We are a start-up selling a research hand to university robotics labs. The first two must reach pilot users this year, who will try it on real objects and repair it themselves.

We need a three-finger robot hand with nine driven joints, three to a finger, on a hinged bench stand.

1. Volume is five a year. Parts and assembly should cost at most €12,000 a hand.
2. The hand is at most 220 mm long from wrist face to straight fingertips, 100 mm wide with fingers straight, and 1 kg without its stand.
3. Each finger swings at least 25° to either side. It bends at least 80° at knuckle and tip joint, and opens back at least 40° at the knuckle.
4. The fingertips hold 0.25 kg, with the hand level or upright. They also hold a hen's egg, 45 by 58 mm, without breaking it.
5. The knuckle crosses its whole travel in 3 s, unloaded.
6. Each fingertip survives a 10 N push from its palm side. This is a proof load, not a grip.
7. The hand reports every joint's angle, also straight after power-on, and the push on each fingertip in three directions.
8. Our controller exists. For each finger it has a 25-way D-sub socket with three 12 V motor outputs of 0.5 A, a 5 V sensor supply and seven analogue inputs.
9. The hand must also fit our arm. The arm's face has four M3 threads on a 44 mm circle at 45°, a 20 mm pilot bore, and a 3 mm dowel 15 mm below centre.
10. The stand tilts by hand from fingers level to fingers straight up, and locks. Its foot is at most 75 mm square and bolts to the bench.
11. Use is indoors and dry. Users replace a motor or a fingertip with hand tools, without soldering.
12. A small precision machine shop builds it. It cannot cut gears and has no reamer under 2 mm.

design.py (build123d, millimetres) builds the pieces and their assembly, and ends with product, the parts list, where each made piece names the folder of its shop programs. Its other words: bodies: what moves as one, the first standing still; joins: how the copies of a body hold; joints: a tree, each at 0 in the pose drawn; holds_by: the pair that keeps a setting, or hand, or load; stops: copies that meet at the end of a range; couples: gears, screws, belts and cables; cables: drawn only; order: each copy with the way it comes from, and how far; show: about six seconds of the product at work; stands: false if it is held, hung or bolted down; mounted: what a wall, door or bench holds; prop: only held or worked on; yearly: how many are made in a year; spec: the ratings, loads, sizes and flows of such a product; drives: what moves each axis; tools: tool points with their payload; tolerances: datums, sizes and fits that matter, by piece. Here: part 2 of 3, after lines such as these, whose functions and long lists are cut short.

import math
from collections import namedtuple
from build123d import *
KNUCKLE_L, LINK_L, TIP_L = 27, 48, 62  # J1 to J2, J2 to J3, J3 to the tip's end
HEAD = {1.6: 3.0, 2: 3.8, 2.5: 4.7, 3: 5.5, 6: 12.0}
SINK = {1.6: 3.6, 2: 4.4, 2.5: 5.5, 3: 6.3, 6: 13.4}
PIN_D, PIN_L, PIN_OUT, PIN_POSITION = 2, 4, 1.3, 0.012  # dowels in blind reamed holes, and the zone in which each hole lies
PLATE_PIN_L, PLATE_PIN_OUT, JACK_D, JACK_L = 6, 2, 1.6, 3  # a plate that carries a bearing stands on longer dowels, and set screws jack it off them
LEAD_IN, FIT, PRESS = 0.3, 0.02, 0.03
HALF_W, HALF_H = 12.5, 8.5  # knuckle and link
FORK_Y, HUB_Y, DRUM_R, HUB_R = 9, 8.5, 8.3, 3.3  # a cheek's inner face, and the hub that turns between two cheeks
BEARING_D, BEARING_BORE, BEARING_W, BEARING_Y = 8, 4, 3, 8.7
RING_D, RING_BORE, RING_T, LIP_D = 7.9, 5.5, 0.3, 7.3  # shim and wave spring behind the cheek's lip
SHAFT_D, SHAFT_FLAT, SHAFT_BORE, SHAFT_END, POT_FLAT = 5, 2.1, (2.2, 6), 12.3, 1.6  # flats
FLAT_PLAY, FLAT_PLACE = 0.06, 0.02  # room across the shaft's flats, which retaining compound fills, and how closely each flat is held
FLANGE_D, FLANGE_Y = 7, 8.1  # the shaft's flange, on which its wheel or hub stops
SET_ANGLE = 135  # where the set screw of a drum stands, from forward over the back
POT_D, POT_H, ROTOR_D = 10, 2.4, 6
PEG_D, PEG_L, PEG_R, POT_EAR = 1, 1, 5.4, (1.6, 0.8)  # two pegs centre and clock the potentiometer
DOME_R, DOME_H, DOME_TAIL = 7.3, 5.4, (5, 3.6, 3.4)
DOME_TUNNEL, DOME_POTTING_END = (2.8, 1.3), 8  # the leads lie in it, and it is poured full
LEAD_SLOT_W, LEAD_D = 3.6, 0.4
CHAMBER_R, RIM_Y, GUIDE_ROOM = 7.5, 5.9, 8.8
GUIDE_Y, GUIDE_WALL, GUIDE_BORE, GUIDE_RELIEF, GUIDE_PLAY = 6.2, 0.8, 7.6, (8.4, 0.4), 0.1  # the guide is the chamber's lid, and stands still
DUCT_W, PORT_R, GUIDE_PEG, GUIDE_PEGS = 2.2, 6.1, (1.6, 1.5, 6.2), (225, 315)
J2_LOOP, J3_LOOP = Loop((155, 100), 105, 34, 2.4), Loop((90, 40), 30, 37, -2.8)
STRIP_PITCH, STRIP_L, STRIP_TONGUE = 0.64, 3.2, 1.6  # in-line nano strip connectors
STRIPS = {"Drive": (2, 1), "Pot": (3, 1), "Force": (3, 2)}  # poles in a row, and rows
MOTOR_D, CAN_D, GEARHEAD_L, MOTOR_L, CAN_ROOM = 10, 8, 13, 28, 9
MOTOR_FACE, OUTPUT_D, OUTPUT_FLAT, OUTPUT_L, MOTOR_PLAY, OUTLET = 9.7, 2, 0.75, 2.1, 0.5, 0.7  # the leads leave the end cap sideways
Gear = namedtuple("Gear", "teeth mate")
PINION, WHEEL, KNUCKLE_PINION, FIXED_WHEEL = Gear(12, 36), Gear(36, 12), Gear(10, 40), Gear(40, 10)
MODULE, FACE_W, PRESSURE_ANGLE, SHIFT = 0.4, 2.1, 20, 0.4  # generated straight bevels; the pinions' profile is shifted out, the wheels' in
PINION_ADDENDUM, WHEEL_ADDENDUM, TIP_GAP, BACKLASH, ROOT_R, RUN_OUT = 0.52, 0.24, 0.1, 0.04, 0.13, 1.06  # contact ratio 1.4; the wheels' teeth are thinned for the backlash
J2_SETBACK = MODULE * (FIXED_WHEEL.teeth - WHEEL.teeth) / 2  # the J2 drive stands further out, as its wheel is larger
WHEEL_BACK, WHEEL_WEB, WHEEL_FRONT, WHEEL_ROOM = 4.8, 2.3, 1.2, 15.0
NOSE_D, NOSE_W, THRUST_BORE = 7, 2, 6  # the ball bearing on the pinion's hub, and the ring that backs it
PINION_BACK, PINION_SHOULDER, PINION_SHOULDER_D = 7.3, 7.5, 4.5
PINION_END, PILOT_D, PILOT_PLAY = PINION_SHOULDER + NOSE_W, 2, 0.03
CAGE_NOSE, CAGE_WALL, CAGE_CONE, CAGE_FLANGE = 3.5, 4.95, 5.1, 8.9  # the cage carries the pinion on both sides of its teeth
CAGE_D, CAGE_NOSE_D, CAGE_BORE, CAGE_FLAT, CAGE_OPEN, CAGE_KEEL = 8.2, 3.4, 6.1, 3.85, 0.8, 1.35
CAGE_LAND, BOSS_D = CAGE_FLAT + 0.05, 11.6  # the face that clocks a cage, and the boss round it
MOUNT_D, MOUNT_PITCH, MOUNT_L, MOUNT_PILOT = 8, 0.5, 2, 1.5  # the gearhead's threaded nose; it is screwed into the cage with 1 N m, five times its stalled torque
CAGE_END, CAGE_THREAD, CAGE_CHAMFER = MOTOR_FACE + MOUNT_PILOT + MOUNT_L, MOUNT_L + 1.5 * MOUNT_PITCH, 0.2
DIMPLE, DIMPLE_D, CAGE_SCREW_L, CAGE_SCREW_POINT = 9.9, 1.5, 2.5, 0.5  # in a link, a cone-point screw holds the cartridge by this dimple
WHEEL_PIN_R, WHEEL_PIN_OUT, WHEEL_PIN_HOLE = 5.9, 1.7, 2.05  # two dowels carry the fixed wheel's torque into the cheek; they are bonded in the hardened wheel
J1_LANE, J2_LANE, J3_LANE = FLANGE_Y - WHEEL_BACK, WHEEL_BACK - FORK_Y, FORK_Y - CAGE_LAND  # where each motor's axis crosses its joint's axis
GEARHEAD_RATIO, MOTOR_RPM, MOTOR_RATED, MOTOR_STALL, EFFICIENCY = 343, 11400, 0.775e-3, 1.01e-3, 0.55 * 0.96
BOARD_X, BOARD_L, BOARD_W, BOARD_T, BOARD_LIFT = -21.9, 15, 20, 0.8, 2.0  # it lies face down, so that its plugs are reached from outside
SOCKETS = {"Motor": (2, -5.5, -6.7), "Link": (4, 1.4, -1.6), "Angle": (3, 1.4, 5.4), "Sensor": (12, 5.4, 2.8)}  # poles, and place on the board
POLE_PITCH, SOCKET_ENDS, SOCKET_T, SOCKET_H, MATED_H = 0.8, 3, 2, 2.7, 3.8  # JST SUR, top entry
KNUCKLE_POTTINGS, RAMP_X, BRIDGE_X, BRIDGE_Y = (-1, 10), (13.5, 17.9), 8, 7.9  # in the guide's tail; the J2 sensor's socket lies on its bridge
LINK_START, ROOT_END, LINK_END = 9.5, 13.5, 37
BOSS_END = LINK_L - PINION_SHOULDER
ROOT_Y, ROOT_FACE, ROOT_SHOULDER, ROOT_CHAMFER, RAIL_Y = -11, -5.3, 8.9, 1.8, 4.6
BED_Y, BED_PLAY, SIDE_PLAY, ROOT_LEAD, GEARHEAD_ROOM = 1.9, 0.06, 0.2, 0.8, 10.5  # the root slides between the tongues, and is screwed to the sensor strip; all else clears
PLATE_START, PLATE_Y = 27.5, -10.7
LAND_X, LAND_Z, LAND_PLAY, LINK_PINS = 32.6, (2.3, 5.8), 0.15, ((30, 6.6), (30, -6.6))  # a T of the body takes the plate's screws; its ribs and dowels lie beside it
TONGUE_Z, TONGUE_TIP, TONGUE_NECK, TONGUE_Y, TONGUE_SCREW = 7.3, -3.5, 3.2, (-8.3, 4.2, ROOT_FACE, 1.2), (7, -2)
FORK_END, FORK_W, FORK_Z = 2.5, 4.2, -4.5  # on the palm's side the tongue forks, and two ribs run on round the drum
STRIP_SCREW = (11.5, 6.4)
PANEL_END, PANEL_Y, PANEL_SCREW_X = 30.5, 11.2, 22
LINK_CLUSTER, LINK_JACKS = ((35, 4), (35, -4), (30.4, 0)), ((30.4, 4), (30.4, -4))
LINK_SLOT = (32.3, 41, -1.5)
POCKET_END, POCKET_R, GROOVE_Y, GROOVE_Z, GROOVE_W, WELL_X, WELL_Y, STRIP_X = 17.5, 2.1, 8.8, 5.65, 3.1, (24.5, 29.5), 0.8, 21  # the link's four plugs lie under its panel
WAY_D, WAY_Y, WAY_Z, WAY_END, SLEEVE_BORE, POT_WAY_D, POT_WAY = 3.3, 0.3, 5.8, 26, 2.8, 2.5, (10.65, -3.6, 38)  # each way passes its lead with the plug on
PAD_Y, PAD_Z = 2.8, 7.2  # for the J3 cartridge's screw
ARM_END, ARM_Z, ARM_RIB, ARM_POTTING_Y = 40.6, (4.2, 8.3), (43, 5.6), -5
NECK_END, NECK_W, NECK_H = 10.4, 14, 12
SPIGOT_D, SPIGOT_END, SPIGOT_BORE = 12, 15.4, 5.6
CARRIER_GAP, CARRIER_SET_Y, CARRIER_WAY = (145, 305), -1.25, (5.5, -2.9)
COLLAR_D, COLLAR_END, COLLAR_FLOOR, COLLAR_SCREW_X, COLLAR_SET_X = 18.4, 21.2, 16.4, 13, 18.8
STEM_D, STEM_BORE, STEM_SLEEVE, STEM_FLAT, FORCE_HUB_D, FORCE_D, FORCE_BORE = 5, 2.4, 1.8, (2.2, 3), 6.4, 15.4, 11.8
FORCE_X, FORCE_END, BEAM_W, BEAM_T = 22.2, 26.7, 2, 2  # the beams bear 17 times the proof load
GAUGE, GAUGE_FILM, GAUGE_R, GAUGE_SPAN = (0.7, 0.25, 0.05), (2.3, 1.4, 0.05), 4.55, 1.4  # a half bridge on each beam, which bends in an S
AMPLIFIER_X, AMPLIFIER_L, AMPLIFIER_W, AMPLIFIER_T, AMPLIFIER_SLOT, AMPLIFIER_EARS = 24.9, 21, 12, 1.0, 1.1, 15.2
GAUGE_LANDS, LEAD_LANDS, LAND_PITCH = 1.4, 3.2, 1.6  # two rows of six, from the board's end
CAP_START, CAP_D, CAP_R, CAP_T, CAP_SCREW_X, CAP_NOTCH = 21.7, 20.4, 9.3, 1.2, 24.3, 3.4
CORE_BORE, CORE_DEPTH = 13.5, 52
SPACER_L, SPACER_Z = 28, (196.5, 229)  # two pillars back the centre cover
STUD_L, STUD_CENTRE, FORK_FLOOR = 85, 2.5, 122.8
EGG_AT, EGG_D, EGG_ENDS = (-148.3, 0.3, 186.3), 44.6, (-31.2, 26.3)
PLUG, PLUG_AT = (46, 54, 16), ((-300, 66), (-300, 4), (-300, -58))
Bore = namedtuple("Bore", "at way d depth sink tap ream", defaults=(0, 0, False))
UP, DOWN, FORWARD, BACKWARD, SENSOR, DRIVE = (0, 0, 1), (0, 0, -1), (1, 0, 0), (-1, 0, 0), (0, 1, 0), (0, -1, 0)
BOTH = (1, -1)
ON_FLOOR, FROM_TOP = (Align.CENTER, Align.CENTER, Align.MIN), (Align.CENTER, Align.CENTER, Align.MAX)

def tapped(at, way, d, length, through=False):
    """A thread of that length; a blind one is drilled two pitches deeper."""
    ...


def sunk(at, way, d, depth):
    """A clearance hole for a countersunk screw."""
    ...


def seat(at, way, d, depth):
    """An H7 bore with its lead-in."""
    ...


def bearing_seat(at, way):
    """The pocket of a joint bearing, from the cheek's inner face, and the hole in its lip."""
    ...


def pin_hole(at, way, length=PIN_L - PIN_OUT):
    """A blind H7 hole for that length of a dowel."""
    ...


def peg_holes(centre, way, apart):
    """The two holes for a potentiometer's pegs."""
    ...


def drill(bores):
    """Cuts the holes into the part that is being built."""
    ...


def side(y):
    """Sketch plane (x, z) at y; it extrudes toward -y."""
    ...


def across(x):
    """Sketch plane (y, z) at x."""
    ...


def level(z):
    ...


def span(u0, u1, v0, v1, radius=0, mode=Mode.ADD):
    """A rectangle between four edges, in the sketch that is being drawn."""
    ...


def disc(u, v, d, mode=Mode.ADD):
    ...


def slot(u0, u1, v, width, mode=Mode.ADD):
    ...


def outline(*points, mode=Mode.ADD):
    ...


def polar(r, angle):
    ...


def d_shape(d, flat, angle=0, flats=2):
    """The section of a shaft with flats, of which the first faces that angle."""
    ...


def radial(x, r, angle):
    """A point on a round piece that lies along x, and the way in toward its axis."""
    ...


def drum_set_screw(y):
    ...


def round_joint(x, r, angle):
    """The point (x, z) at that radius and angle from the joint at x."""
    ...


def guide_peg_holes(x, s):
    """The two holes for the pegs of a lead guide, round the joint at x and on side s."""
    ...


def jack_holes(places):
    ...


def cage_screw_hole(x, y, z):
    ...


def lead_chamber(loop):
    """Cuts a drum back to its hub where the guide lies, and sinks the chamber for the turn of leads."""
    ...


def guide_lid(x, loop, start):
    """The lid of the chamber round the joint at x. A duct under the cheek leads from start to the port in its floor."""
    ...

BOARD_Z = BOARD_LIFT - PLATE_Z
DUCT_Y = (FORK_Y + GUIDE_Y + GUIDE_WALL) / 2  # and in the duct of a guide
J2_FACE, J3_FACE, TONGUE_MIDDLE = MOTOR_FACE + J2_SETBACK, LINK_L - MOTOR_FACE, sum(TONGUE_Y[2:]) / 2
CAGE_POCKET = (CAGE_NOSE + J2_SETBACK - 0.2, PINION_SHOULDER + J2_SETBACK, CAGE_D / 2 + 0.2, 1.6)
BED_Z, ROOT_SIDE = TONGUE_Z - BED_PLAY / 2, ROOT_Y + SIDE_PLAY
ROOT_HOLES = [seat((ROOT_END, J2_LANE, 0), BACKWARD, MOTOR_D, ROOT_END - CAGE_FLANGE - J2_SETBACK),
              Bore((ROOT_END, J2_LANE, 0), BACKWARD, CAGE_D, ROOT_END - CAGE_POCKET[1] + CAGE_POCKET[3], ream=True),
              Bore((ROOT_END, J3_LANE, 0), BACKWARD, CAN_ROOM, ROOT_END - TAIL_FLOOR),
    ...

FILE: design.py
def make_link_root():
    with BuildPart() as root:
        with BuildSketch(side(HUB_Y)):  # the rails beside the tongues
            Circle(DRUM_R)
            span(0, ROOT_END, -DRUM_R, DRUM_R)
        extrude(amount=HUB_Y - RAIL_Y)
        with BuildSketch(side(RAIL_Y)) as rim:  # the chamber's rim stays round
            Circle(DRUM_R)
            span(0, ROOT_END, -BED_Z, BED_Z)
            fillet(rim.vertices().filter_by_position(Axis.X, 1, DRUM_R), 3.1)
        extrude(amount=RAIL_Y - BED_Y)
        with BuildSketch(side(BED_Y)):  # the beds for the link's tongues
            Circle(DRUM_R)
            span(0, ROOT_END, -DRUM_R, DRUM_R)
            span(-DRUM_R - 1, ROOT_END, -BED_Z, BED_Z, mode=Mode.INTERSECT)
        extrude(amount=BED_Y - ROOT_FACE)
        with BuildSketch(side(ROOT_FACE)):  # the hub reaches through the fixed wheel to the shaft's flange
            Circle(HUB_R)
        extrude(amount=FLANGE_Y + ROOT_FACE)
        with BuildSketch(across(ROOT_SHOULDER)) as block:  # it widens round the J2 cartridge
            span(ROOT_SIDE, ROOT_FACE, -BED_Z, BED_Z)
            chamfer(block.vertices().group_by(Axis.X)[0], ROOT_CHAMFER)
        extrude(amount=ROOT_END - ROOT_SHOULDER)
        with BuildSketch(side(RAIL_Y)):  # lead-ins for the tongues
            for s in BOTH:
                outline((ROOT_END - ROOT_LEAD, s * BED_Z), (ROOT_END, s * BED_Z), (ROOT_END, s * (BED_Z - LEAD_IN)))
        extrude(amount=RAIL_Y - ROOT_SIDE, mode=Mode.SUBTRACT)
        chamfer(root.edges().filter_by(Axis.Z).group_by(Axis.X)[-1].sort_by(Axis.Y)[-1], LEAD_IN)  # and for the sensor strip
        lead_chamber(J2_LOOP)
        with BuildSketch(level(FORK_Z)):  # the groove between the two ribs
            slot(-2 * DRUM_R, FORK_END, TONGUE_MIDDLE, FORK_W)
        extrude(amount=-HALF_H, mode=Mode.SUBTRACT)
        with BuildSketch(side(J2_LANE + CAGE_LAND)):  # the floor of this pocket clocks the pinion's cage
            span(*CAGE_POCKET[:2], -CAGE_POCKET[2], *CAGE_POCKET[2:])
        extrude(amount=HALF_W, mode=Mode.SUBTRACT)
        with BuildSketch(side(HALF_W)):
            add(d_shape(SHAFT_D, SHAFT_FLAT, SET_ANGLE))
        extrude(amount=2 * HALF_W, mode=Mode.SUBTRACT)
        drill(ROOT_HOLES)
    return root.part


REBATE_Y, BOSS_Y, POCKET_Z = 0.1 - FORK_Y, J3_LANE - WHEEL_BACK + 0.2, GROOVE_Z + GROOVE_W / 2
LINK_HOLES = [*bearing_seat((LINK_L, FORK_Y, 0), SENSOR), *peg_holes((LINK_L, HALF_W, 0), DRIVE, UP),
              Bore((LINK_START, *POT_WAY[:2]), FORWARD, POT_WAY_D, POT_WAY[2] - LINK_START),
              seat((LINK_START, J3_LANE, 0), FORWARD, MOTOR_D, LINK_L - CAGE_FLANGE - LINK_START),
              Bore((LINK_START, J3_LANE, 0), FORWARD, CAGE_D, LINK_L - PINION_BACK - LINK_START, ream=True),
              seat((ROOT_END, J2_LANE, 0), FORWARD, GEARHEAD_ROOM, J2_FACE + GEARHEAD_L + MOTOR_PLAY - ROOT_END),
              Bore((ROOT_END, J2_LANE, 0), FORWARD, CAN_ROOM, LINK_END - ROOT_END),
              *(Bore((LINK_END, WAY_Y, s * WAY_Z), BACKWARD, WAY_D, LINK_END - WAY_END) for s in BOTH),
              *(tapped((x, PLATE_Y, z), SENSOR, 2, 2.8, through=not z) for x, z in LINK_CLUSTER),
              *(pin_hole((x, REBATE_Y, z), SENSOR, PLATE_PIN_L - PLATE_PIN_OUT - FORK_Y - REBATE_Y) for x, z in LINK_PINS),
              *(sunk((*TONGUE_SCREW, s * HALF_H), (0, 0, -s), 1.6, HALF_H - TONGUE_Z) for s in BOTH),
              *(sunk((STRIP_SCREW[0], HALF_W, s * STRIP_SCREW[1]), DRIVE, 1.6, HALF_W - HUB_Y) for s in BOTH),
              cage_screw_hole(LINK_L - DIMPLE, J3_LANE, PAD_Z), tapped((PANEL_SCREW_X, PANEL_Y, 0), DRIVE, 2, 1.4, through=True)]


def plate_land(play=0):
    """What stays standing of the link's drive side: the wall behind the plate, and the T for its screws."""
    stem, bar = (z + play for z in LAND_Z)
    with BuildSketch(mode=Mode.PRIVATE) as land:
        span(ROOT_END, PLATE_START + play, -HALF_W, HALF_W)
        span(ROOT_END, LINK_END, -stem, stem)
        span(LAND_X - play, LINK_END + play, -bar, bar)
        for z, radius in ((stem, 1.8 - play), (bar, 1.6 + play)):
            fillet([v for v in land.vertices() if math.isclose(abs(v.Y), z)], radius)
    return land.sketch


def make_link_body():
    with BuildPart() as body:
        for s in BOTH:  # tongues over the root
            with BuildSketch(level(s * TONGUE_Z)):
                outline((ROOT_END, ROOT_Y), (LINK_START, ROOT_Y), (LINK_START, TONGUE_Y[0]), (TONGUE_NECK, TONGUE_Y[2]), (TONGUE_TIP, TONGUE_Y[2]),
                        (TONGUE_TIP, TONGUE_Y[3]), (TONGUE_NECK, TONGUE_Y[3]), (LINK_START, TONGUE_Y[1]), (ROOT_END, TONGUE_Y[1]))
                if s < 0:
                    slot(-2 * DRUM_R, FORK_END, TONGUE_MIDDLE, FORK_W, Mode.SUBTRACT)
            extrude(amount=s * (HALF_H - TONGUE_Z))
        with BuildSketch(side(HALF_W)):  # their ends follow the drum
            slot(-HALF_H, LINK_END, 0, 2 * HALF_H)
        extrude(amount=2 * HALF_W, mode=Mode.INTERSECT)
        with BuildSketch(side(HALF_W)):
            span(ROOT_END, LINK_END, -HALF_H, HALF_H)
        extrude(amount=2 * HALF_W)
        with BuildSketch(side(HALF_W)):  # the sensor cheek of J3
            span(LINK_END, LINK_L, -HALF_H, HALF_H)
            disc(LINK_L, 0, 2 * HALF_H)
        extrude(amount=HALF_W - FORK_Y)
        with BuildSketch(across(LINK_START)):  # the strips that lap the root
            span(HUB_Y, HALF_W, -HALF_H, HALF_H)
            span(-HALF_W, TONGUE_Y[0], -HALF_H, HALF_H)
            span(ROOT_Y, 0, -TONGUE_Z, TONGUE_Z, 2.1, Mode.SUBTRACT)
        extrude(amount=ROOT_END - LINK_START)
        with BuildSketch(across(LINK_END)) as boss:  # the J3 pinion's cage lies in this boss, and the cheek clocks it
            disc(J3_LANE, 0, BOSS_D)
            span(FORK_Y, HALF_W, -HALF_H, HALF_H)
            span(PAD_Y, FORK_Y, 0, HALF_H)
            fillet([v for v in boss.vertices() if v.X > PAD_Y - 0.01 and abs(v.Y) < BOSS_D / 2], 2.1)
            span(-HALF_W, BOSS_Y, -HALF_H, HALF_H, mode=Mode.SUBTRACT)
        extrude(amount=BOSS_END - LINK_END)
        with BuildSketch(level(PAD_Z)) as pad:  # the pad for its screw
            span(LINK_END, LINK_L, -HALF_W, FORK_Y)
            fillet(pad.vertices().sort_by_distance((LINK_END, FORK_Y))[0], 1.3)
        extrude(amount=HALF_H, mode=Mode.SUBTRACT)
        with BuildSketch(side(PLATE_Y)):  # bed for the link plate
            span(PLATE_START, LINK_L, -HALF_H, HALF_H)
        extrude(amount=HALF_W, mode=Mode.SUBTRACT)
        with BuildSketch(side(REBATE_Y)):  # and rebates for its ribs
            span(PLATE_START, LINK_L, -HALF_W, HALF_W)
            add(plate_land(), mode=Mode.SUBTRACT)
        extrude(amount=HALF_W, mode=Mode.SUBTRACT)
        with BuildSketch(side(HALF_W)):  # bed for the panel
            span(ROOT_END, PANEL_END, -HALF_H, HALF_H)
        extrude(amount=HALF_W - PANEL_Y, mode=Mode.SUBTRACT)
        with BuildSketch(across(ROOT_END)):  # the loom comes out of the root into this pocket
            span(0, HUB_Y, -POCKET_Z, POCKET_Z, POCKET_R)
        extrude(amount=POCKET_END - ROOT_END, mode=Mode.SUBTRACT)
        with BuildSketch(side(PANEL_Y)):  # and up through a window
            span(ROOT_END, POCKET_END, -POCKET_Z, POCKET_Z, GROOVE_W / 2)
        extrude(amount=PANEL_Y - HUB_Y + POCKET_R, mode=Mode.SUBTRACT)
        for (back, front), floor in (((ROOT_END, WELL_X[1]), GROOVE_Y), (WELL_X, WELL_Y)):  # grooves for the plugs, and wells down to the ways
            with BuildSketch(side(PANEL_Y)):
                for s in BOTH:
                    slot(back, front, s * GROOVE_Z, GROOVE_W)
            extrude(amount=PANEL_Y - floor, mode=Mode.SUBTRACT)
        with BuildSketch(side(HALF_W)):
            slot(*LINK_SLOT, LEAD_SLOT_W)
        extrude(amount=HALF_W - HUB_Y, mode=Mode.SUBTRACT)
        drill(LINK_HOLES)
        with Locations(Plane((POT_WAY[2], *POT_WAY[:2]), z_dir=FORWARD)):  # the drill's point
            Cone(POT_WAY_D / 2, 0, 0.3 * POT_WAY_D, align=ON_FLOOR, mode=Mode.SUBTRACT)
    return body.part


PANEL_HOLES = [sunk((PANEL_SCREW_X, HALF_W, 0), DRIVE, 2, HALF_W - PANEL_Y)]


def make_link_panel():
    with BuildPart() as panel:
        with BuildSketch(side(HALF_W)):
            span(ROOT_END + 0.05, PANEL_END - 0.05, -HALF_H, HALF_H)
        extrude(amount=HALF_W - PANEL_Y)
        drill(PANEL_HOLES)
    return panel.part


LINK_PLATE_HOLES = [*bearing_seat((LINK_L, -FORK_Y, 0), DRIVE),
                    *(sunk((x, -HALF_W, z), SENSOR, 2, HALF_W + PLATE_Y) for x, z in LINK_CLUSTER),
                    *(pin_hole((x, -FORK_Y, z), DRIVE, PLATE_PIN_OUT) for x, z in LINK_PINS), *guide_peg_holes(LINK_L, -1), *jack_holes(LINK_JACKS)]


def make_link_plate():
    with BuildPart() as plate:
        with BuildSketch(side(-FORK_Y)):
            span(PLATE_START + LAND_PLAY, LINK_L, -HALF_H, HALF_H)
            disc(LINK_L, 0, 2 * HALF_H)
        extrude(amount=HALF_W - FORK_Y)
        with BuildSketch(side(-FORK_Y)):  # thin under the screws; two ribs carry the J3 wheel's thrust back past them
            add(plate_land(LAND_PLAY))
        extrude(amount=-FORK_Y - PLATE_Y, mode=Mode.SUBTRACT)
        drill(LINK_PLATE_HOLES)
    return plate.part


ARM_X = LINK_END + 2 * GUIDE_PLAY + DUCT_W / 2  # where the force sensor's leads lie in the tip guide's arm


def make_tip_guide():
    """The lid of the J3 chamber. Its arm leads across the link's end to the upper way, and reaches on to the sensor cheek, which keeps it in place."""
    back = LINK_END + GUIDE_PLAY
    with BuildPart() as guide:
        with BuildSketch(across(back)):
            span(-FORK_Y, 0, *ARM_Z)
            disc(0, PORT_R, 2 * (PORT_R - ARM_Z[0]))
            span(0, PORT_R - ARM_Z[0], PORT_R, ARM_Z[1])
            span(0, FORK_Y - GUIDE_PLAY, PAD_Z + GUIDE_PLAY, ARM_Z[1])
        extrude(amount=ARM_END - back)
        chamfer(guide.edges().filter_by(Axis.Z).group_by(Axis.Y)[-1].sort_by(Axis.X)[0], 1)
        with BuildSketch(side(FORK_Y - GUIDE_PLAY)):  # a rib along the drum stiffens it
            span(ARM_END, ARM_RIB[0], ARM_RIB[1], ARM_Z[1])
            disc(LINK_L, 0, 2 * GUIDE_ROOM, Mode.SUBTRACT)
        extrude(amount=2 * FORK_Y - GUIDE_PLAY)
        with BuildSketch(level(PAD_Z)):  # the key reaches the cartridge's screw through this notch
            slot(ROOT_END, LINK_L - DIMPLE + 0.7, J3_LANE, 1.4)
        extrude(amount=HALF_H, mode=Mode.SUBTRACT)
        with BuildSketch(side(-GUIDE_Y)):
            span(back, LINK_L, *ARM_Z)
        extrude(amount=FORK_Y - GUIDE_Y)
        with BuildSketch(side(0)):  # the trough, which the link's end face closes
            slot(ROOT_END, ARM_X + DUCT_W / 2, PORT_R, DUCT_W)
        extrude(amount=FORK_Y, mode=Mode.SUBTRACT)
        drill([Bore((back, 0, PORT_R), FORWARD, DUCT_W, DUCT_W - 0.2)])
        guide_lid(LINK_L, J3_LOOP, (ARM_X, PORT_R))
    return guide.part


# ================================================================ fingertip
DIAGONALS, SQUARES = range(45, 360, 90), range(0, 360, 90)
CARRIER_FLOOR = J3_LANE - WHEEL_BACK
CARRIER_HOLES = [Bore((SPIGOT_END, CARRIER_WAY[1], 0), BACKWARD, DUCT_W, SPIGOT_END - CARRIER_WAY[0]),
                 Bore((SPIGOT_END, 0, 0), BACKWARD, SPIGOT_BORE, SPIGOT_END - NECK_END),
                 *(tapped(*radial(COLLAR_SCREW_X, SPIGOT_D / 2, angle), 1.6, (SPIGOT_D - SPIGOT_BORE) / 2 + 0.2, through=True) for angle in DIAGONALS),
                 drum_set_screw(CARRIER_SET_Y)]


def make_tip_carrier():
    with BuildPart() as carrier:
        with BuildSketch(side(HUB_Y)):
            Circle(DRUM_R)
        extrude(amount=HUB_Y + FLANGE_Y)
        with BuildSketch(side(NECK_W / 2)) as neck:
            Circle(DRUM_R)
            span(0, NECK_END, -NECK_H / 2, NECK_H / 2)
            fillet([v for v in neck.vertices() if 0 < v.X < DRUM_R], 2.1)
        extrude(amount=NECK_W)
        with BuildSketch(across(NECK_END)):
            Circle((SPIGOT_D - FIT) / 2)
        extrude(amount=SPIGOT_END - NECK_END)
        chamfer(carrier.edges().sort_by(Axis.X)[-1], LEAD_IN)
        with BuildSketch(side(HUB_Y)):  # the drum shrouds the wheel, and is open where the pinion travels
            Circle(WHEEL_ROOM / 2)
            outline((0, 0), *(polar(2 * DRUM_R, angle) for angle in (CARRIER_GAP[0], sum(CARRIER_GAP) / 2, CARRIER_GAP[1])))
        extrude(amount=HUB_Y - CARRIER_FLOOR, mode=Mode.SUBTRACT)
        lead_chamber(J3_LOOP)
        with BuildSketch(side(HALF_W)):
            add(d_shape(SHAFT_D, SHAFT_FLAT, SET_ANGLE))
        extrude(amount=2 * HALF_W, mode=Mode.SUBTRACT)
        drill(CARRIER_HOLES)
    return carrier.part


COLLAR_HOLES = [*(sunk(*radial(COLLAR_SCREW_X, COLLAR_D / 2, angle), 1.6, (COLLAR_D - SPIGOT_D) / 2 + 0.2) for angle in DIAGONALS),
                *(tapped(*radial(COLLAR_SET_X, COLLAR_D / 2, angle), 2, (COLLAR_D - STEM_D) / 2 + 0.3, through=True) for angle in SQUARES)]


def make_collar():
    with BuildPart() as collar:
        with BuildSketch():
            outline((NECK_END, SPIGOT_D / 2 + LEAD_IN), (NECK_END + LEAD_IN, SPIGOT_D / 2), (COLLAR_FLOOR, SPIGOT_D / 2), (COLLAR_FLOOR, STEM_D / 2),
                    (COLLAR_END, STEM_D / 2), (COLLAR_END, COLLAR_D / 2 - LEAD_IN), (COLLAR_END - LEAD_IN, COLLAR_D / 2),
                    (NECK_END + LEAD_IN, COLLAR_D / 2), (NECK_END, COLLAR_D / 2 - LEAD_IN))
        revolve(axis=Axis.X)
        drill(COLLAR_HOLES)
    return collar.part


FORCE_HOLES = [tapped(*radial(CAP_SCREW_X, FORCE_D / 2, angle), 1.6, (FORCE_D - FORCE_BORE) / 2 + 0.4, through=True) for angle in DIAGONALS]


def make_force_element():
    stem, ring = (STEM_D - FIT) / 2, (FORCE_D - FIT) / 2
    with BuildPart() as element:
        with BuildSketch():
            outline((COLLAR_FLOOR, STEM_BORE / 2), (COLLAR_FLOOR, stem - LEAD_IN), (COLLAR_FLOOR + LEAD_IN, stem), (COLLAR_END, stem),
                    (COLLAR_END, FORCE_HUB_D / 2), (FORCE_X, FORCE_HUB_D / 2), (FORCE_X, ring), (FORCE_END - LEAD_IN, ring), (FORCE_END, ring - LEAD_IN),
                    (FORCE_END, FORCE_BORE / 2), (FORCE_X + BEAM_T, FORCE_BORE / 2), (FORCE_X + BEAM_T, STEM_BORE / 2))
        revolve(axis=Axis.X)
        with BuildSketch(across(FORCE_X)) as windows:  # four beams stay between hub and ring
            Circle(FORCE_BORE / 2 - 0.2)
            Circle(FORCE_HUB_D / 2 + 0.2, mode=Mode.SUBTRACT)
            Rectangle(FORCE_D, BEAM_W, mode=Mode.SUBTRACT)
            Rectangle(BEAM_W, FORCE_D, mode=Mode.SUBTRACT)
            fillet(windows.vertices(), 0.8)
        extrude(amount=BEAM_T, mode=Mode.SUBTRACT)
        with BuildSketch(across(AMPLIFIER_X)):  # the gauge board stands in this slot
            Rectangle(2 * FORCE_D, AMPLIFIER_SLOT)
        extrude(amount=FORCE_END - AMPLIFIER_X, mode=Mode.SUBTRACT)
        with BuildSketch(side(STEM_D)):  # a set screw on this flat clocks the beams
            with Locations((COLLAR_SET_X, 0)):
                Rectangle(STEM_FLAT[1], STEM_D)
        extrude(amount=STEM_D - STEM_FLAT[0], mode=Mode.SUBTRACT)
        drill(FORCE_HOLES)
    return element.part


AMPLIFIER_EAR_L = FORCE_END - AMPLIFIER_X - 0.1


def make_gauge_board():
    with BuildPart() as board:
        with BuildSketch() as plan:
            span(0, AMPLIFIER_L, -AMPLIFIER_W / 2, AMPLIFIER_W / 2)
            span(0, AMPLIFIER_EAR_L, -AMPLIFIER_EARS / 2, AMPLIFIER_EARS / 2)
            fillet(plan.vertices().group_by(Axis.X)[1].filter_by_position(Axis.Y, -AMPLIFIER_W / 2 - 0.1, AMPLIFIER_W / 2 + 0.1), 0.5)
        extrude(amount=AMPLIFIER_T)
    return board.part


NOSE_X = TIP_L - CAP_R


def thimble(inset, mode=Mode.ADD):
    """The tapered, round-ended outline of the fingertip, that much under the cap's skin."""
    with BuildSketch(mode=Mode.PRIVATE) as half:
        with BuildLine():
            Polyline((TIP_L - inset, 0), (CAP_START, 0), (CAP_START, CAP_D / 2 - inset), (NOSE_X, CAP_R - inset))
            CenterArc((NOSE_X, 0), CAP_R - inset, 0, 90)
        make_face()
    revolve(half.sketch, Axis.X, mode=mode)


CORE_HOLES = [sunk(*radial(CAP_SCREW_X, CAP_D / 2 - CAP_T, angle), 1.6, 1.5) for angle in DIAGONALS]


def make_cap_core():
    with BuildPart() as core:
        thimble(CAP_T)
        with BuildSketch():
            outline((CAP_START, 0), (CAP_START, FORCE_D / 2 + LEAD_IN), (CAP_START + LEAD_IN, FORCE_D / 2), (FORCE_END, FORCE_D / 2),
                    (FORCE_END, CORE_BORE / 2), (CORE_DEPTH, CORE_BORE / 2), (CORE_DEPTH + CORE_BORE / 2 / math.tan(math.radians(59)), 0))
        revolve(axis=Axis.X, mode=Mode.SUBTRACT)
        drill(CORE_HOLES)
    return core.part


def make_cap():
    with BuildPart() as cap:
        thimble(0)
        thimble(CAP_T, Mode.SUBTRACT)
        for angle in DIAGONALS:  # notches for the screw heads
            at, way = radial(CAP_SCREW_X, CAP_D, angle)
            with BuildSketch(Plane(at, x_dir=FORWARD, z_dir=way)):
                slot(-CAP_R, CAP_NOTCH / 2, 0, CAP_NOTCH)
            extrude(amount=CAP_D - CAP_R / 2, mode=Mode.SUBTRACT)
    return cap.part


# ================================================================ joint set
SHAFT_TOP, JOURNAL_D = HALF_W + POT_H, BEARING_BORE + 0.004  # k5
FLAT_R = SHAFT_FLAT - FLAT_PLAY / 2


def make_joint_shaft():
    with BuildPart() as shaft:
        Cylinder(JOURNAL_D / 2, SHAFT_END, align=FROM_TOP)
        Cylinder(JOURNAL_D / 2, SHAFT_TOP, align=ON_FLOOR)
        chamfer(shaft.edges().filter_by(GeomType.CIRCLE), LEAD_IN)
        with BuildSketch(level(-BEARING_Y)):
            Circle((SHAFT_D - FIT) / 2)
        extrude(amount=BEARING_Y - HUB_Y)
        with BuildSketch(level(-HUB_Y)):
            Circle(FLANGE_D / 2)
        extrude(amount=HUB_Y - FLANGE_Y)
        with BuildSketch(level(-FLANGE_Y)):
            add(d_shape(SHAFT_D - FIT, FLAT_R))
        extrude(amount=FLANGE_Y + BEARING_Y)
        with BuildSketch(level(HALF_W - RING_T)):  # the flat that turns the potentiometer
            span(POT_FLAT, SHAFT_D, -SHAFT_D, SHAFT_D)
        extrude(amount=SHAFT_TOP, mode=Mode.SUBTRACT)
        drill([Bore((0, 0, -SHAFT_END), UP, *SHAFT_BORE)])
    return shaft.part


def cone_point(gear, height, size=1.0):
    """Radius and z of a point that high above a gear's pitch cone, at the heel (size 1) or nearer the apex, which is the origin."""
    r, z = (MODULE * teeth / 2 for teeth in gear)
    length = math.hypot(r, z)
    return size * (r + height * z / length), size * (height * r / length - z)


def toe_size(gear):
    return 1 - FACE_W / math.hypot(*cone_point(gear, 0))


def addendum(gear):
    return PINION_ADDENDUM if gear.teeth < gear.mate else WHEEL_ADDENDUM


def setback(gear):
    return J2_SETBACK if gear == KNUCKLE_PINION else 0


def gap_plane(gear, size=1.0):
    """The plane square to the pitch cone, in the gap that faces +x; its y points out of the gap."""
    r, z = cone_point(gear, 0, size)
    return Plane((r, 0, z), x_dir=SENSOR, z_dir=(r, 0, z))


def flank(gear, steps=8):
    """One side of that gap at the heel, from root to tip: a spherical involute, which is radial below its base cone."""
    pitch, plane, pressure = math.atan2(*gear), gap_plane(gear), math.radians(PRESSURE_ANGLE)
    base, distance, depth = math.asin(math.sin(pitch) * math.cos(pressure)), plane.origin.length, addendum(Gear(*gear[::-1]))
    shifted = 2 * SHIFT * math.tan(pressure)
    half_gap = (math.pi / 2 + (-shifted if gear.teeth < gear.mate else shifted + BACKLASH / MODULE)) / gear.teeth

    def unwound(cone):
        return math.acos(math.cos(cone) / math.cos(base)) / math.sin(base) - math.acos(math.tan(base) / math.tan(cone)) if cone > base else 0

    root, low, tip = (pitch + math.atan(height / distance) for height in (-depth - TIP_GAP, -depth, addendum(gear) + 0.02))
    low, points = max(low, base), []
    for cone in (root, *(low + (tip - low) * k / steps for k in range(steps + 1))):
        ray = Vector(*polar(math.sin(cone), math.degrees(half_gap + unwound(cone) - unwound(pitch))), -math.cos(cone))
        points.append(plane.to_local_coords(ray * (distance / ray.dot(plane.z_dir))))
    return points


def cut_teeth(gear, first):
    """Cuts the gaps, which taper toward the apex, into the blank that is being built."""
    ends = []
    for size in (toe_size(gear) - 0.08, RUN_OUT):
        right, left = ([(s * size * p.X, size * p.Y) for p in flank(gear)] for s in BOTH)
        clear = size * (addendum(gear) + 0.15)
        with BuildSketch(gap_plane(gear, size), mode=Mode.PRIVATE) as gap:
            with BuildLine():
                Polyline(left[1], left[0], right[0], right[1])
                Spline(right[1:])
                Polyline(right[-1], (right[-1][0], clear), (left[-1][0], clear), left[-1])
                Spline(left[1:])
            make_face()
            fillet(gap.vertices().group_by(Axis.Y)[0], size * ROOT_R)
        ends.append(gap.sketch.face().outer_wire())
    with PolarLocations(0, gear.teeth, first):
        add(Solid.make_loft(ends, ruled=True), mode=Mode.SUBTRACT)


def wheel(gear, bore):
    """A bevel wheel with that bore radius; its teeth face +z."""
    heel, toe = cone_point(gear, WHEEL_ADDENDUM), cone_point(gear, WHEEL_ADDENDUM, toe_size(gear))
    with BuildSketch(Plane.XZ, mode=Mode.PRIVATE) as blank:
        outline((bore, -WHEEL_BACK), (heel[0], -WHEEL_BACK), heel, toe, (toe[0], -WHEEL_WEB), (bore, -WHEEL_WEB))
    revolve(blank.sketch, Axis.Z)
    cut_teeth(gear, 0)


def make_bevel_wheel():
    with BuildPart() as gear:
        wheel(WHEEL, 1)
        with BuildSketch(level(-WHEEL_WEB)):
            Circle(HUB_R)
        extrude(amount=WHEEL_WEB - WHEEL_FRONT)
        with BuildSketch():
            add(d_shape(SHAFT_D, SHAFT_FLAT))
        extrude(amount=-WHEEL_BACK, mode=Mode.SUBTRACT)
    return gear.part


FIXED_BORE = BEARING_D + 0.2


def make_fixed_wheel():
    with BuildPart() as gear:
        wheel(FIXED_WHEEL, FIXED_BORE / 2)
        drill([Bore((s * WHEEL_PIN_R, 0, -WHEEL_BACK), UP, WHEEL_PIN_HOLE, WHEEL_PIN_OUT + 0.1) for s in BOTH])
    return gear.part


PILOT_R, PILOT_CHAMFER = (PILOT_D - PILOT_PLAY) / 2, 0.15
OUTPUT_SEAT = MOTOR_FACE - OUTPUT_L - 0.1  # the bore is blind, so that the teeth stand on solid steel

def pinion(gear):
    """A bevel pinion: pilot, teeth, shoulder and the hub for its bearing."""
    heel, toe = cone_point(gear, PINION_ADDENDUM), cone_point(gear, PINION_ADDENDUM, toe_size(gear))
    nose, back, shoulder, end = (-place - setback(gear) for place in (CAGE_NOSE, PINION_BACK, PINION_SHOULDER, PINION_END))
    with BuildPart() as part:
        with BuildSketch(Plane.XZ):
            outline((0, nose), (PILOT_R - PILOT_CHAMFER, nose), (PILOT_R, nose - PILOT_CHAMFER), (PILOT_R, toe[1]), toe, heel, (heel[0], back),
                    (PINION_SHOULDER_D / 2, back), (PINION_SHOULDER_D / 2, shoulder), (JOURNAL_D / 2, shoulder), (JOURNAL_D / 2, end), (0, end))
        revolve(axis=Axis.Z)
        cut_teeth(gear, 180 / gear.teeth)
        with BuildSketch(level(end)):
            add(d_shape(OUTPUT_D, OUTPUT_FLAT))
        extrude(amount=PINION_END - OUTPUT_SEAT, mode=Mode.SUBTRACT)
    return part.part


def make_bevel_pinion():
    return pinion(PINION)


def make_knuckle_pinion():
    return pinion(KNUCKLE_PINION)


CAGE_R, CAGE_FLANGE_R, MOUNT_CORE = (CAGE_D - FIT) / 2, (MOTOR_D - FIT) / 2, MOUNT_D - MOUNT_PITCH
DIMPLE_DEPTH = (DIMPLE_D - CAGE_SCREW_POINT) / 2
CAGE_HOLES = [Bore((0, CAGE_FLANGE_R, -DIMPLE), DRIVE, CAGE_SCREW_POINT, DIMPLE_DEPTH + 0.2, sink=DIMPLE_D)]


def make_pinion_cage():
    """It lies as the pinion does; the wheel is toward -x. With the gearmotor screwed in, it is a cartridge that slides out of its bore in one piece."""
    with BuildPart() as cage:
        with BuildSketch(Plane.XZ):
            outline((PILOT_D / 2, -CAGE_NOSE), (CAGE_NOSE_D / 2, -CAGE_NOSE), (CAGE_R, -CAGE_CONE), (CAGE_R, -CAGE_FLANGE), (CAGE_FLANGE_R - CAGE_CHAMFER, -CAGE_FLANGE),
                    (CAGE_FLANGE_R, -CAGE_FLANGE - CAGE_CHAMFER), (CAGE_FLANGE_R, -CAGE_END), (MOUNT_D / 2, -CAGE_END), (MOUNT_D / 2, CAGE_THREAD - CAGE_END),
                    (MOUNT_CORE / 2, CAGE_THREAD - CAGE_END), (MOUNT_CORE / 2, -MOTOR_FACE), (NOSE_D / 2, (MOUNT_CORE - NOSE_D) / 2 - MOTOR_FACE),
                    (NOSE_D / 2, -PINION_SHOULDER), (CAGE_BORE / 2, -PINION_SHOULDER), (CAGE_BORE / 2, -CAGE_WALL), (PILOT_D / 2, -CAGE_WALL))
        revolve(axis=Axis.Z)
        with BuildSketch() as cut:  # open toward the wheel, with a keel under the pilot; the flat opposite clocks it
            span(-MOTOR_D, -CAGE_OPEN, -MOTOR_D, MOTOR_D)
            Circle(CAGE_KEEL, mode=Mode.SUBTRACT)
            fillet(cut.vertices().sort_by_distance((0, 0))[:2], 1.1)
            span(CAGE_FLAT, MOTOR_D, -MOTOR_D, MOTOR_D)
        extrude(amount=-PINION_SHOULDER, mode=Mode.SUBTRACT)
        drill(CAGE_HOLES)
    return cage.part


def make_dome():
    with BuildPart() as dome:
        for x, r, height in ((0, DOME_R, DOME_H), (-DOME_TAIL[0], *DOME_TAIL[1:])):
            with BuildSketch(Plane.XZ):
                with Locations((x, 0)):
                    Ellipse(r, height)
                span(x, x + r, 0, height, mode=Mode.INTERSECT)
            revolve(axis=Axis((x, 0, 0), UP))
        Cylinder(POT_D / 2 + 0.25, POT_H + 0.3, align=ON_FLOOR, mode=Mode.SUBTRACT)
        with BuildSketch():  # room for the potentiometer's ears
            SlotCenterToCenter(2 * PEG_R, POT_EAR[0] + 0.5, rotation=90)
        extrude(amount=POT_EAR[1] + 0.25, mode=Mode.SUBTRACT)
        with BuildSketch(across(0)):
            span(-DOME_TUNNEL[0] / 2, DOME_TUNNEL[0] / 2, 0, DOME_TUNNEL[1])
        extrude(amount=-2 * DOME_R, mode=Mode.SUBTRACT)
    return dome.part


# ================================================================ bought parts
def ring(outside, bore, height):
    with BuildPart() as part:
        with BuildSketch():
            Circle(outside / 2)
            Circle(bore / 2, mode=Mode.SUBTRACT)
        extrude(amount=height)
    return part.part


def bearing_ring(outside, width, outer):
    """One ring of a ball bearing, from its seat to the row of balls."""
    edge, gap = (outside / 2, 0.03) if outer else (BEARING_BORE / 2, -0.03)
    low, high = (BEARING_BORE / 2 + share * (outside - BEARING_BORE) + gap for share in (0.16, 0.35))
    with BuildPart() as part:
        with BuildSketch(Plane.XZ):
            outline((edge, 0), (low, 0), (low, width / 3 - gap), (high, width / 3 - gap), (high, 2 * width / 3 + gap), (low, 2 * width / 3 + gap), (low, width), (edge, width))
        revolve(axis=Axis.Z)
    return part.part


def make_dome_potting():
    with BuildPart() as potting:
        with BuildSketch(across(-DOME_POTTING_END)):
            span(-DOME_TUNNEL[0] / 2, DOME_TUNNEL[0] / 2, 0, DOME_TUNNEL[1])
            disc(0, DOME_TUNNEL[1] / 2, 2.2 * LEAD_D, Mode.SUBTRACT)
        extrude(amount=DOME_POTTING_END - POT_D / 2)
    return potting.part


def strip_size(kind):
    poles, rows = STRIPS[kind]
    return STRIP_PITCH * poles + 0.4, STRIP_PITCH * rows + 0.3


def strip_tongue(kind, grip=0):
    """The section in which an in-line plug and its socket meet; one corner is the key."""
    u, v = (size / 2 - 0.2 + grip for size in strip_size(kind))
    outline((-u, -v), (u, -v), (u, v - 0.25), (u - 0.25, v), (-u, v))


def strip_socket(kind):
    with BuildPart() as part:
        with BuildSketch():
            RectangleRounded(*strip_size(kind), 0.2)
        extrude(amount=-STRIP_L)
        with BuildSketch():
            strip_tongue(kind)
        extrude(amount=-STRIP_TONGUE - 0.1, mode=Mode.SUBTRACT)
    return part.part


def strip_plug(kind):
    with BuildPart() as part:
        with BuildSketch():
            RectangleRounded(*strip_size(kind), 0.2)
        extrude(amount=STRIP_L)
        with BuildSketch():
            strip_tongue(kind, FIT / 2)
        extrude(amount=-STRIP_TONGUE)
    return part.part


def keyed_tongue(poles, grip=0):
    """The section in which a plug and its socket meet; one corner is the key."""
    half = (POLE_PITCH * poles + 1) / 2 + grip
    outline((-0.6 - grip, -half), (0.6 + grip, -half), (0.6 + grip, half - 0.5), (0.1, half), (-0.6 - grip, half))


def lead_socket(poles):
    with BuildPart() as part:
        Box(SOCKET_T, POLE_PITCH * (poles - 1) + SOCKET_ENDS, SOCKET_H, align=ON_FLOOR)
        with BuildSketch(level(SOCKET_H)):
            keyed_tongue(poles)
        extrude(amount=-2, mode=Mode.SUBTRACT)
    return part.part


def lead_plug(poles):
    with BuildPart() as part:
        with BuildSketch(level(SOCKET_H)):
            Rectangle(SOCKET_T - 0.2, POLE_PITCH * poles + 1.6)
        extrude(amount=MATED_H - SOCKET_H)
        with BuildSketch(level(SOCKET_H)):
            keyed_tongue(poles, FIT / 2)
        extrude(amount=-1.9)
    return part.part


def make_cover_spacer():
    with BuildPart() as spacer:
        with BuildSketch():
            RegularPolygon(2, 6, major_radius=False)
        extrude(amount=SPACER_L)
        shank(2, 4)
        drill([tapped((0, 0, SPACER_L), DOWN, 2, 5)])
    return spacer.part


def make_gearmotor():
    pilot = (NOSE_D - 0.1) / 2
    with BuildPart() as motor:
        with BuildSketch(Plane.XZ):  # pilot, thread, gearhead and can
            outline((0, 0), (pilot, 0), (pilot, -MOUNT_PILOT), (MOUNT_D / 2, -MOUNT_PILOT), (MOUNT_D / 2, MOTOR_FACE - CAGE_END), (CAGE_FLANGE_R, MOTOR_FACE - CAGE_END),
                    (CAGE_FLANGE_R, LEAD_IN - GEARHEAD_L), (CAGE_FLANGE_R - LEAD_IN, -GEARHEAD_L), (CAN_D / 2, -GEARHEAD_L), (CAN_D / 2, -MOTOR_L), (0, -MOTOR_L))
        revolve(axis=Axis.Z)
        Cylinder(OUTPUT_D / 2 + FIT, 5, align=FROM_TOP, mode=Mode.SUBTRACT)
    return motor.part


def make_gearmotor_shaft():
    with BuildPart() as shaft:
        Cylinder((OUTPUT_D - FIT) / 2, 4.95, align=FROM_TOP)
        with BuildSketch():
            add(d_shape(OUTPUT_D - FIT, OUTPUT_FLAT - FIT / 2))
        extrude(amount=OUTPUT_L)
    return shaft.part


def make_potentiometer():
    with BuildPart() as case:
        Cylinder(POT_D / 2, POT_H, align=ON_FLOOR)
        with BuildSketch():
            SlotCenterToCenter(2 * PEG_R, POT_EAR[0], rotation=90)
        extrude(amount=POT_EAR[1])
        with PolarLocations(PEG_R, 2, 90):
            Cylinder(PEG_D / 2, PEG_L, align=FROM_TOP)
        Cylinder(ROTOR_D / 2 + 0.05, POT_H, align=ON_FLOOR, mode=Mode.SUBTRACT)
    return case.part


def make_potentiometer_rotor():  # tight on the shaft and its flat, so that no motion is lost
    with BuildPart() as rotor:
        with BuildSketch(level(0.2)):
            Circle(ROTOR_D / 2)
            add(d_shape(JOURNAL_D - PRESS, POT_FLAT - PRESS / 2, flats=1), mode=Mode.SUBTRACT)
        extrude(amount=POT_H - 0.4)
    return rotor.part


def make_strain_gauge():
    with BuildPart() as gauge:
        Box(*GAUGE_FILM, align=ON_FLOOR)
        with Locations(*((s * GAUGE_SPAN / 2, 0, GAUGE_FILM[2]) for s in BOTH)):  # one at each end of the beam: stretched and squeezed
            Box(*GAUGE, align=ON_FLOOR)
    return gauge.part


def shank(d, length):
    Cylinder(d / 2, length - d / 10, align=FROM_TOP)
    with Locations((0, 0, -length)):
        Cone(0.4 * d, d / 2, d / 10, align=ON_FLOOR)


def socket(flats, top, depth):
    with BuildSketch(level(top), mode=Mode.PRIVATE) as key:
        RegularPolygon(flats / 2, 6, major_radius=False)
    extrude(key.sketch, amount=-depth, mode=Mode.SUBTRACT)


def countersunk_screw(d, length, key=0, slotted=False):
    with BuildPart() as screw:
        Cone(d / 2, SINK[d] / 2, (SINK[d] - d) / 2, align=FROM_TOP)
        Cylinder(HEAD[d] / 2, length, align=FROM_TOP, mode=Mode.INTERSECT)
        shank(d, length)
        if key:
            socket(key, 0, 0.4 * d)
        elif slotted:
            Box(SINK[d], 0.25 * d, 0.25 * d, align=FROM_TOP, mode=Mode.SUBTRACT)
        else:
            for turn in (0, 90):
                Box(0.95 * d, 0.22 * d, 0.35 * d, rotation=(0, 0, turn), align=FROM_TOP, mode=Mode.SUBTRACT)
    return screw.part


def cap_screw(d, length, head, height, flats):
    with BuildPart() as screw:
        shank(d, length)
        Cylinder(head / 2, height, align=ON_FLOOR)
        chamfer(screw.edges().sort_by(Axis.Z)[-1], 0.08 * d)
        socket(flats, height, 0.55 * height)
    return screw.part


def set_screw(d, length, flats):
    with BuildPart() as screw:
        shank(d, length)
        socket(flats, 0, 0.45 * d)
    return screw.part


def make_cage_screw():
    point = 1 - CAGE_SCREW_POINT / 2
    with BuildPart() as screw:
        Cylinder(1, CAGE_SCREW_L - point, align=FROM_TOP)
        with Locations((0, 0, -CAGE_SCREW_L)):
            Cone(CAGE_SCREW_POINT / 2, 1, point, align=ON_FLOOR)
        socket(0.9, 0, 0.8)
    return screw.part


def rod(d, length, align):
    with BuildPart() as part:
        Cylinder(d / 2, length, align=align)
        chamfer(part.edges().filter_by(GeomType.CIRCLE), d / 10)
    return part.part


def make_hinge_stud():
    with BuildPart() as stud:
        add(rod(8, STUD_L, FROM_TOP))
        with Locations(Plane.XY.rotated((180, 0, 0)), level(-STUD_L)):  # centre holes
            Cone(STUD_CENTRE / 2, 0.4, 0.6 * STUD_CENTRE, align=ON_FLOOR, mode=Mode.SUBTRACT)
    return stud.part


def make_hinge_nut():
    with BuildPart() as nut:
        with BuildSketch():
            RegularPolygon(6.5, 6, major_radius=False)
        extrude(amount=6.8)
        with BuildSketch(Plane.XZ):
            outline((4, 0), (6.5, 0), (7.6, 0.65), (7.6, 6.15), (6.5, 6.8), (4, 6.8))
        revolve(axis=Axis.Z, mode=Mode.INTERSECT)
    return nut.part


def make_plug():
    length, width, height = PLUG
    with BuildPart() as plug:
        with BuildSketch() as hood:
            outline((0, 8), (-20, width / 2), (6 - length, width / 2), (6 - length, -width / 2), (-20, -width / 2), (0, -8))
            fillet(hood.vertices(), 2)
        extrude(amount=height)
        with BuildSketch(across(6 - length)) as shell:  # D-sub shell, size B
            with Locations((0, height / 2)):
                Trapezoid(39, 8.2, 80)
            fillet(shell.vertices(), 2.4)
        extrude(amount=-6)
    return plug.part


def make_egg():
    with BuildPart() as egg:
        with BuildSketch():
            for end in EGG_ENDS:
                with BuildSketch(mode=Mode.PRIVATE) as quarter:
                    Ellipse(abs(end), EGG_D / 2)
                    span(0, end, 0, EGG_D, mode=Mode.INTERSECT)
                add(quarter.sketch)
        revolve(axis=Axis.X)
    return egg.part


# ================================================================ where each copy sits, and the order of assembly
PLACES, BODIES, JOINS, JOINTS, COUPLES, DRIVES, TOOLS, CABLES = {}, {"stand": [], "palm": []}, [], [], [], [], [], []
Link = namedtuple("Link", "body frame")


def point(frame, at):
    return list((frame * Pos(*at)).position)


def direction(frame, way):
    return list((frame * Pos(*way)).position - frame.position)


def facing(at, z, x=None):
    return Location(Plane(at, x_dir=x, z_dir=z))


def copy(piece, link, place=Location()):
    """One more copy of a piece, on that link; gives its name."""
    PLACES.setdefault(piece, []).append(link.frame * place)
    BODIES.setdefault(link.body, []).append(name := f"{piece}-{len(PLACES[piece])}")
    return name


def step(names, link=None, way=None, travel=25):
    names = [names] if isinstance(names, str) else list(names)
    return {"put": names, "from": direction(link.frame, way), "travel": travel} if way else {"put": names}


def plugged(name, link, *moves):
    """The step for a plug, which comes out by those moves."""
    return {"put": [name], "path": [direction(link.frame, move) for move in moves]}


def poured(piece, link, host, *places):
    """Potting that is poured round the leads at those places."""
    names = [copy(piece, link, place) for place in places]
    JOINS.extend([name, host, "glue"] for name in names)
    return {"put": names, "in_place": "poured"}


def group(name, steps, link, way, travel=40):
    return [{"group": name, "steps": steps}, step("@" + name, link, way, travel)]


def screws(piece, link, holes, sink=0, shift=(0, 0, 0), travel=20):
    """A screw in each hole, and the steps that put them in."""
    sides = {}
    for hole in holes:
        out = -Vector(hole.way)
        sides.setdefault(tuple(round(v, 6) for v in out), []).append(copy(piece, link, facing(Vector(hole.at) + Vector(shift) - out * sink, out)))
    return [step(names, link, out, travel) for out, names in sides.items()]


def countersinks(holes):
    return [hole for hole in holes if hole.sink in SINK.values()]


def dowels(link, points, way, host):
    """Dowels that reach from those points along way, and are retained in host."""
    names = [copy("Dowel", link, facing(at, way)) for at in points]
    JOINS.extend([name, host, "glue"] for name in names)
    return step(names, link, tuple(-Vector(way)), 12)


def pins(link, holes, piece="Dowel 2x4", out=PIN_OUT):
    """Dowels that stand so far out of those holes; gives their names."""
    return [copy(piece, link, facing(Vector(hole.at) - Vector(hole.way) * out, hole.way)) for hole in holes if hole.d == PIN_D and hole.ream]


def jack_screws(link, holes):
    return screws("Jack screw", link, [hole._replace(way=SENSOR) for hole in holes if hole.tap], sink=FORK_Y - HALF_W)


def cage_screw(link, hole):
    """Its point sits in the dimple of a cartridge."""
    return screws("Cage screw", link, [hole], sink=abs(hole.at[2]) - CAGE_FLANGE_R + DIMPLE_DEPTH - CAGE_SCREW_L)


def joint_set(name, parent, child, axis, flat, limits, angle, thrust):
    """Hinge, shaft, bearings and angle sensor of a joint. axis: its frame on the parent, z toward the sensor; flat: the shaft's frame on the child."""
    JOINTS.append({"name": name, "type": "hinge", "on": parent.body, "moves": child.body, "at": point(child.frame, (0, 0, 0)),
                   "axis": direction(parent.frame, UP if name.endswith("J1") else SENSOR), "range": [limit - angle for limit in limits]})
    got = {"shaft": copy("Joint shaft", child, flat)}
    for s in BOTH:
        seated = Rot(90 - 90 * s, 0, 0) * Pos(0, 0, BEARING_Y)
        got[s] = (copy("Mesh shim" if s == thrust else "Wave spring", parent, axis * seated * Pos(0, 0, BEARING_W)),
                  (copy("Bearing outer ring", parent, axis * seated), copy("Bearing inner ring", child, flat * seated)))
    got["sensor"] = (copy("Potentiometer", parent, axis * Pos(0, 0, HALF_W)), copy("Potentiometer rotor", child, flat * Pos(0, 0, HALF_W)))
    got["seat"] = axis * Pos(0, 0, HALF_W)
    got["dome"] = copy("Dome", parent, got["seat"])
    return got


def bearing_steps(got, s, link, way):
    return [step(name, link, way, 8) for name in got[s]]


def sensor_steps(got, host, link, way):
    JOINS.extend([[got["sensor"][0], host, "glue"], [got["sensor"][1], got["shaft"], "press"], [got["dome"], host, "glue"]])
    return [step(got["sensor"], link, way, 10), step(got["dome"], link, way, 10), poured("Dome potting", link, got["dome"], got["seat"])]


def drive(name, link, mesh, piece, gear, wheel_name, sense):
    """The cartridge of a joint: gearmotor, pinion and cage. mesh: a frame at the gears' apex, x toward the motor and z away from the wheel."""
    wheel_place, ratio = PLACES[wheel_name.rpartition("-")[0]][-1], gear.mate / gear.teeth
    x, y, _ = direction((link.frame * mesh).inverse() * wheel_place, FORWARD)
    apex, turn = mesh * Rot(0, -90, 0), Rot(0, 0, -ratio * math.degrees(math.atan2(y, x)))
    stack, face, hub = apex * Pos(0, 0, -setback(gear)), Pos(0, 0, -MOTOR_FACE), Pos(0, 0, -PINION_END)
    rotor, axis = Link(name + " pinion", link.frame), Link("", link.frame * mesh)
    case, cage, thrust = copy("Gearmotor", link, stack * face), copy("Pinion cage", link, stack), copy("Thrust ring", link, stack * face)
    output, teeth = copy("Gearmotor shaft", rotor, stack * turn * face), copy(piece, rotor, apex * turn)
    bearing = copy("Pinion bearing outer ring", link, stack * hub), copy("Pinion bearing inner ring", rotor, stack * turn * hub)
    JOINTS.append({"name": rotor.body, "type": "hinge", "on": link.body, "moves": rotor.body,
                   "at": point(axis.frame, (MOTOR_FACE + setback(gear), 0, 0)), "axis": direction(axis.frame, FORWARD)})
    COUPLES.append({"follows": rotor.body, "drive": name, "ratio": sense * ratio, "between": [teeth, wheel_name]})
    gearing = GEARHEAD_RATIO * ratio  # the speed is that without load; it falls to nothing at the peak torque
    DRIVES.append({"joint": name, "by": [case, output], "rated": round(MOTOR_RATED * gearing * EFFICIENCY, 2),
                   "peak": round(MOTOR_STALL * gearing * EFFICIENCY, 2), "speed": round(MOTOR_RPM * 6 / gearing)})
    steps = [step(teeth), step(bearing, axis, FORWARD, 8), step(cage, axis, BACKWARD, 8), step(thrust, axis, FORWARD, 8), step((case, output), axis, FORWARD, 8)]
    return group(name + " drive", steps, axis, FORWARD, 50)


Spot = namedtuple("Spot", "body at way")
BOARD_PLACE = Pos(BOARD_X, 0, BOARD_Z + BOARD_T) * Rot(180, 0, 0)
LOOM = [(0, 0), *(polar(r * LEAD_D, first + 60 * k) for r, first in ((1, 0), (math.sqrt(3), 30)) for k in range(6)),  # the places of the 13 leads that cross J2,
        *(polar(2 * LEAD_D, angle) for angle in (-60, 0, 60))]  # and of the three that join them in the knuckle
COLOURS = {"Drive": ("red plastic", "black plastic"), "Pot": ("#2848b8 plastic", "white plastic", "black plastic"), "Force": ("red plastic", *["yellow plastic"] * 4, "black plastic")}


def in_groove(kind, s, wall):
    """The place of an in-line connector, on edge in the link's upper (s 1) or lower groove, at its outer (wall 1) or inner wall."""
    width, thickness = strip_size(kind)
    return facing((STRIP_X, GROOVE_Y + width / 2, s * (GROOVE_Z + wall * (GROOVE_W - thickness) / 2)), FORWARD, SENSOR)


Strip = namedtuple("Strip", "kind place socket first")  # an in-line connector, and the socket and first pole on the terminal board that it leads to
J2_MOTOR, J3_MOTOR = Strip("Drive", in_groove("Drive", -1, 1), "Link", 1), Strip("Drive", in_groove("Drive", 1, 1), "Link", 3)
J3_POT, FORCE = Strip("Pot", in_groove("Pot", -1, -1), "Sensor", 1), Strip("Force", in_groove("Force", 1, -1), "Sensor", 7)
J2_POT = Strip("Pot", facing((BRIDGE_X, BRIDGE_Y + strip_size("Pot")[1] / 2, 0), FORWARD, UP), "Sensor", 4)
LINK_STRIPS = (J2_MOTOR, J3_POT, FORCE, J3_MOTOR)


def on(link, *points, way=None):
    """Spots of a route, on that link. way: the direction in which a lead passes them, where something guides it."""
    return [Spot(link.body, Vector(point(link.frame, at)), way and Vector(direction(link.frame, way)).normalized()) for at in points]


def headed(route):
    """The route, with a direction at every spot."""
    legs = [(b.at - a.at).normalized() for a, b in zip(route, route[1:])]
    return [spot._replace(way=(a + b).normalized()) if spot.way is None else spot for spot, a, b in zip(route, legs[:1] + legs, legs + legs[-1:])]


def backward(route):
    return [spot._replace(way=-spot.way) for spot in route[::-1]]


def bunch(count):
    """The places of that many leads in a ring."""
    return [polar(LEAD_D / 2 / math.sin(math.pi / count), 360 * k / count) for k in range(count)]


def strands(route, places, link, aside):
    """The route of each lead in a bundle. aside: where the first axis of their places points on that link, at the start."""
    aside, sections = Vector(direction(link.frame, aside)), []
    for spot in headed(route):
        aside = (aside - spot.way * aside.dot(spot.way)).normalized()
        sections.append([spot._replace(at=spot.at + aside * u + spot.way.cross(aside) * v) for u, v in places])
    return [list(lead) for lead in zip(*sections)]


def cable(route, d, finish):
    CABLES.append({"d": d, "finish": finish, "through": [[spot.body, list(spot.at), list(spot.way)] for spot in headed(route)]})


def poles(link, strip, end):
    """Where the leads go into the back of an in-line plug (end 1) or its socket (-1)."""
    count, rows = STRIPS[strip.kind]
    spots = [(STRIP_PITCH * (k - (count - 1) / 2), STRIP_PITCH * (row - (rows - 1) / 2), end * STRIP_L) for row in range(rows) for k in range(count)]
    return on(Link(link.body, link.frame * strip.place), *spots, way=(0, 0, -end))


def board_pole(base, name, pole, toward):
    """Under the plug cover and up into a plug of the terminal board. toward: the (x, y) from which the lead comes."""
    count, x, y = SOCKETS[name]
    end = Vector(point(BOARD_PLACE, (x, y + POLE_PITCH * (pole - (count + 1) / 2), BOARD_T + MATED_H)))
    out = (Vector(*toward, end.Z) - end).normalized()
    return [*on(base, end + (out + Vector(DOWN)) * 4 * LEAD_D, way=-out), *on(base, end, way=UP)]


def turn(loop, parent, child, x, angle, d, leaves_at, steps=7):
    """The loose turn of a bundle round the hub at x, from the guide's port to where it leaves the drum. As the joint bends, it winds closer to the hub."""
    s, (first, last) = math.copysign(1, loop.floor), loop.port
    top, bottom, wrap = s * (GUIDE_Y - d / 2), loop.floor + s * d / 2, last - loop.exit + 360 + angle
    stations = [(PORT_R, first, s * DUCT_Y), (PORT_R, last, top),
                *((loop.length / math.radians(wrap), last - wrap * k / steps, top + (bottom - top) * k / steps) for k in range(1, steps)), (leaves_at, last - wrap, bottom)]
    route = []
    for r, around, y in stations:
        link, centre, around = (parent, x, around) if around > last - wrap / 2 else (child, 0, around + angle)
        (u, v), (along_x, along_z) = round_joint(centre, r, around), polar(1, around - 90)
        route += on(link, (u, y, v), way=(along_x, -s * 0.3 * (y == top), along_z))
    return route


def amplifier_land(row, k):
    """Where land k of a row lies on the gauge board: (x, y) of the fingertip."""
    return AMPLIFIER_X + row, LAND_PITCH * (k - 2.5)
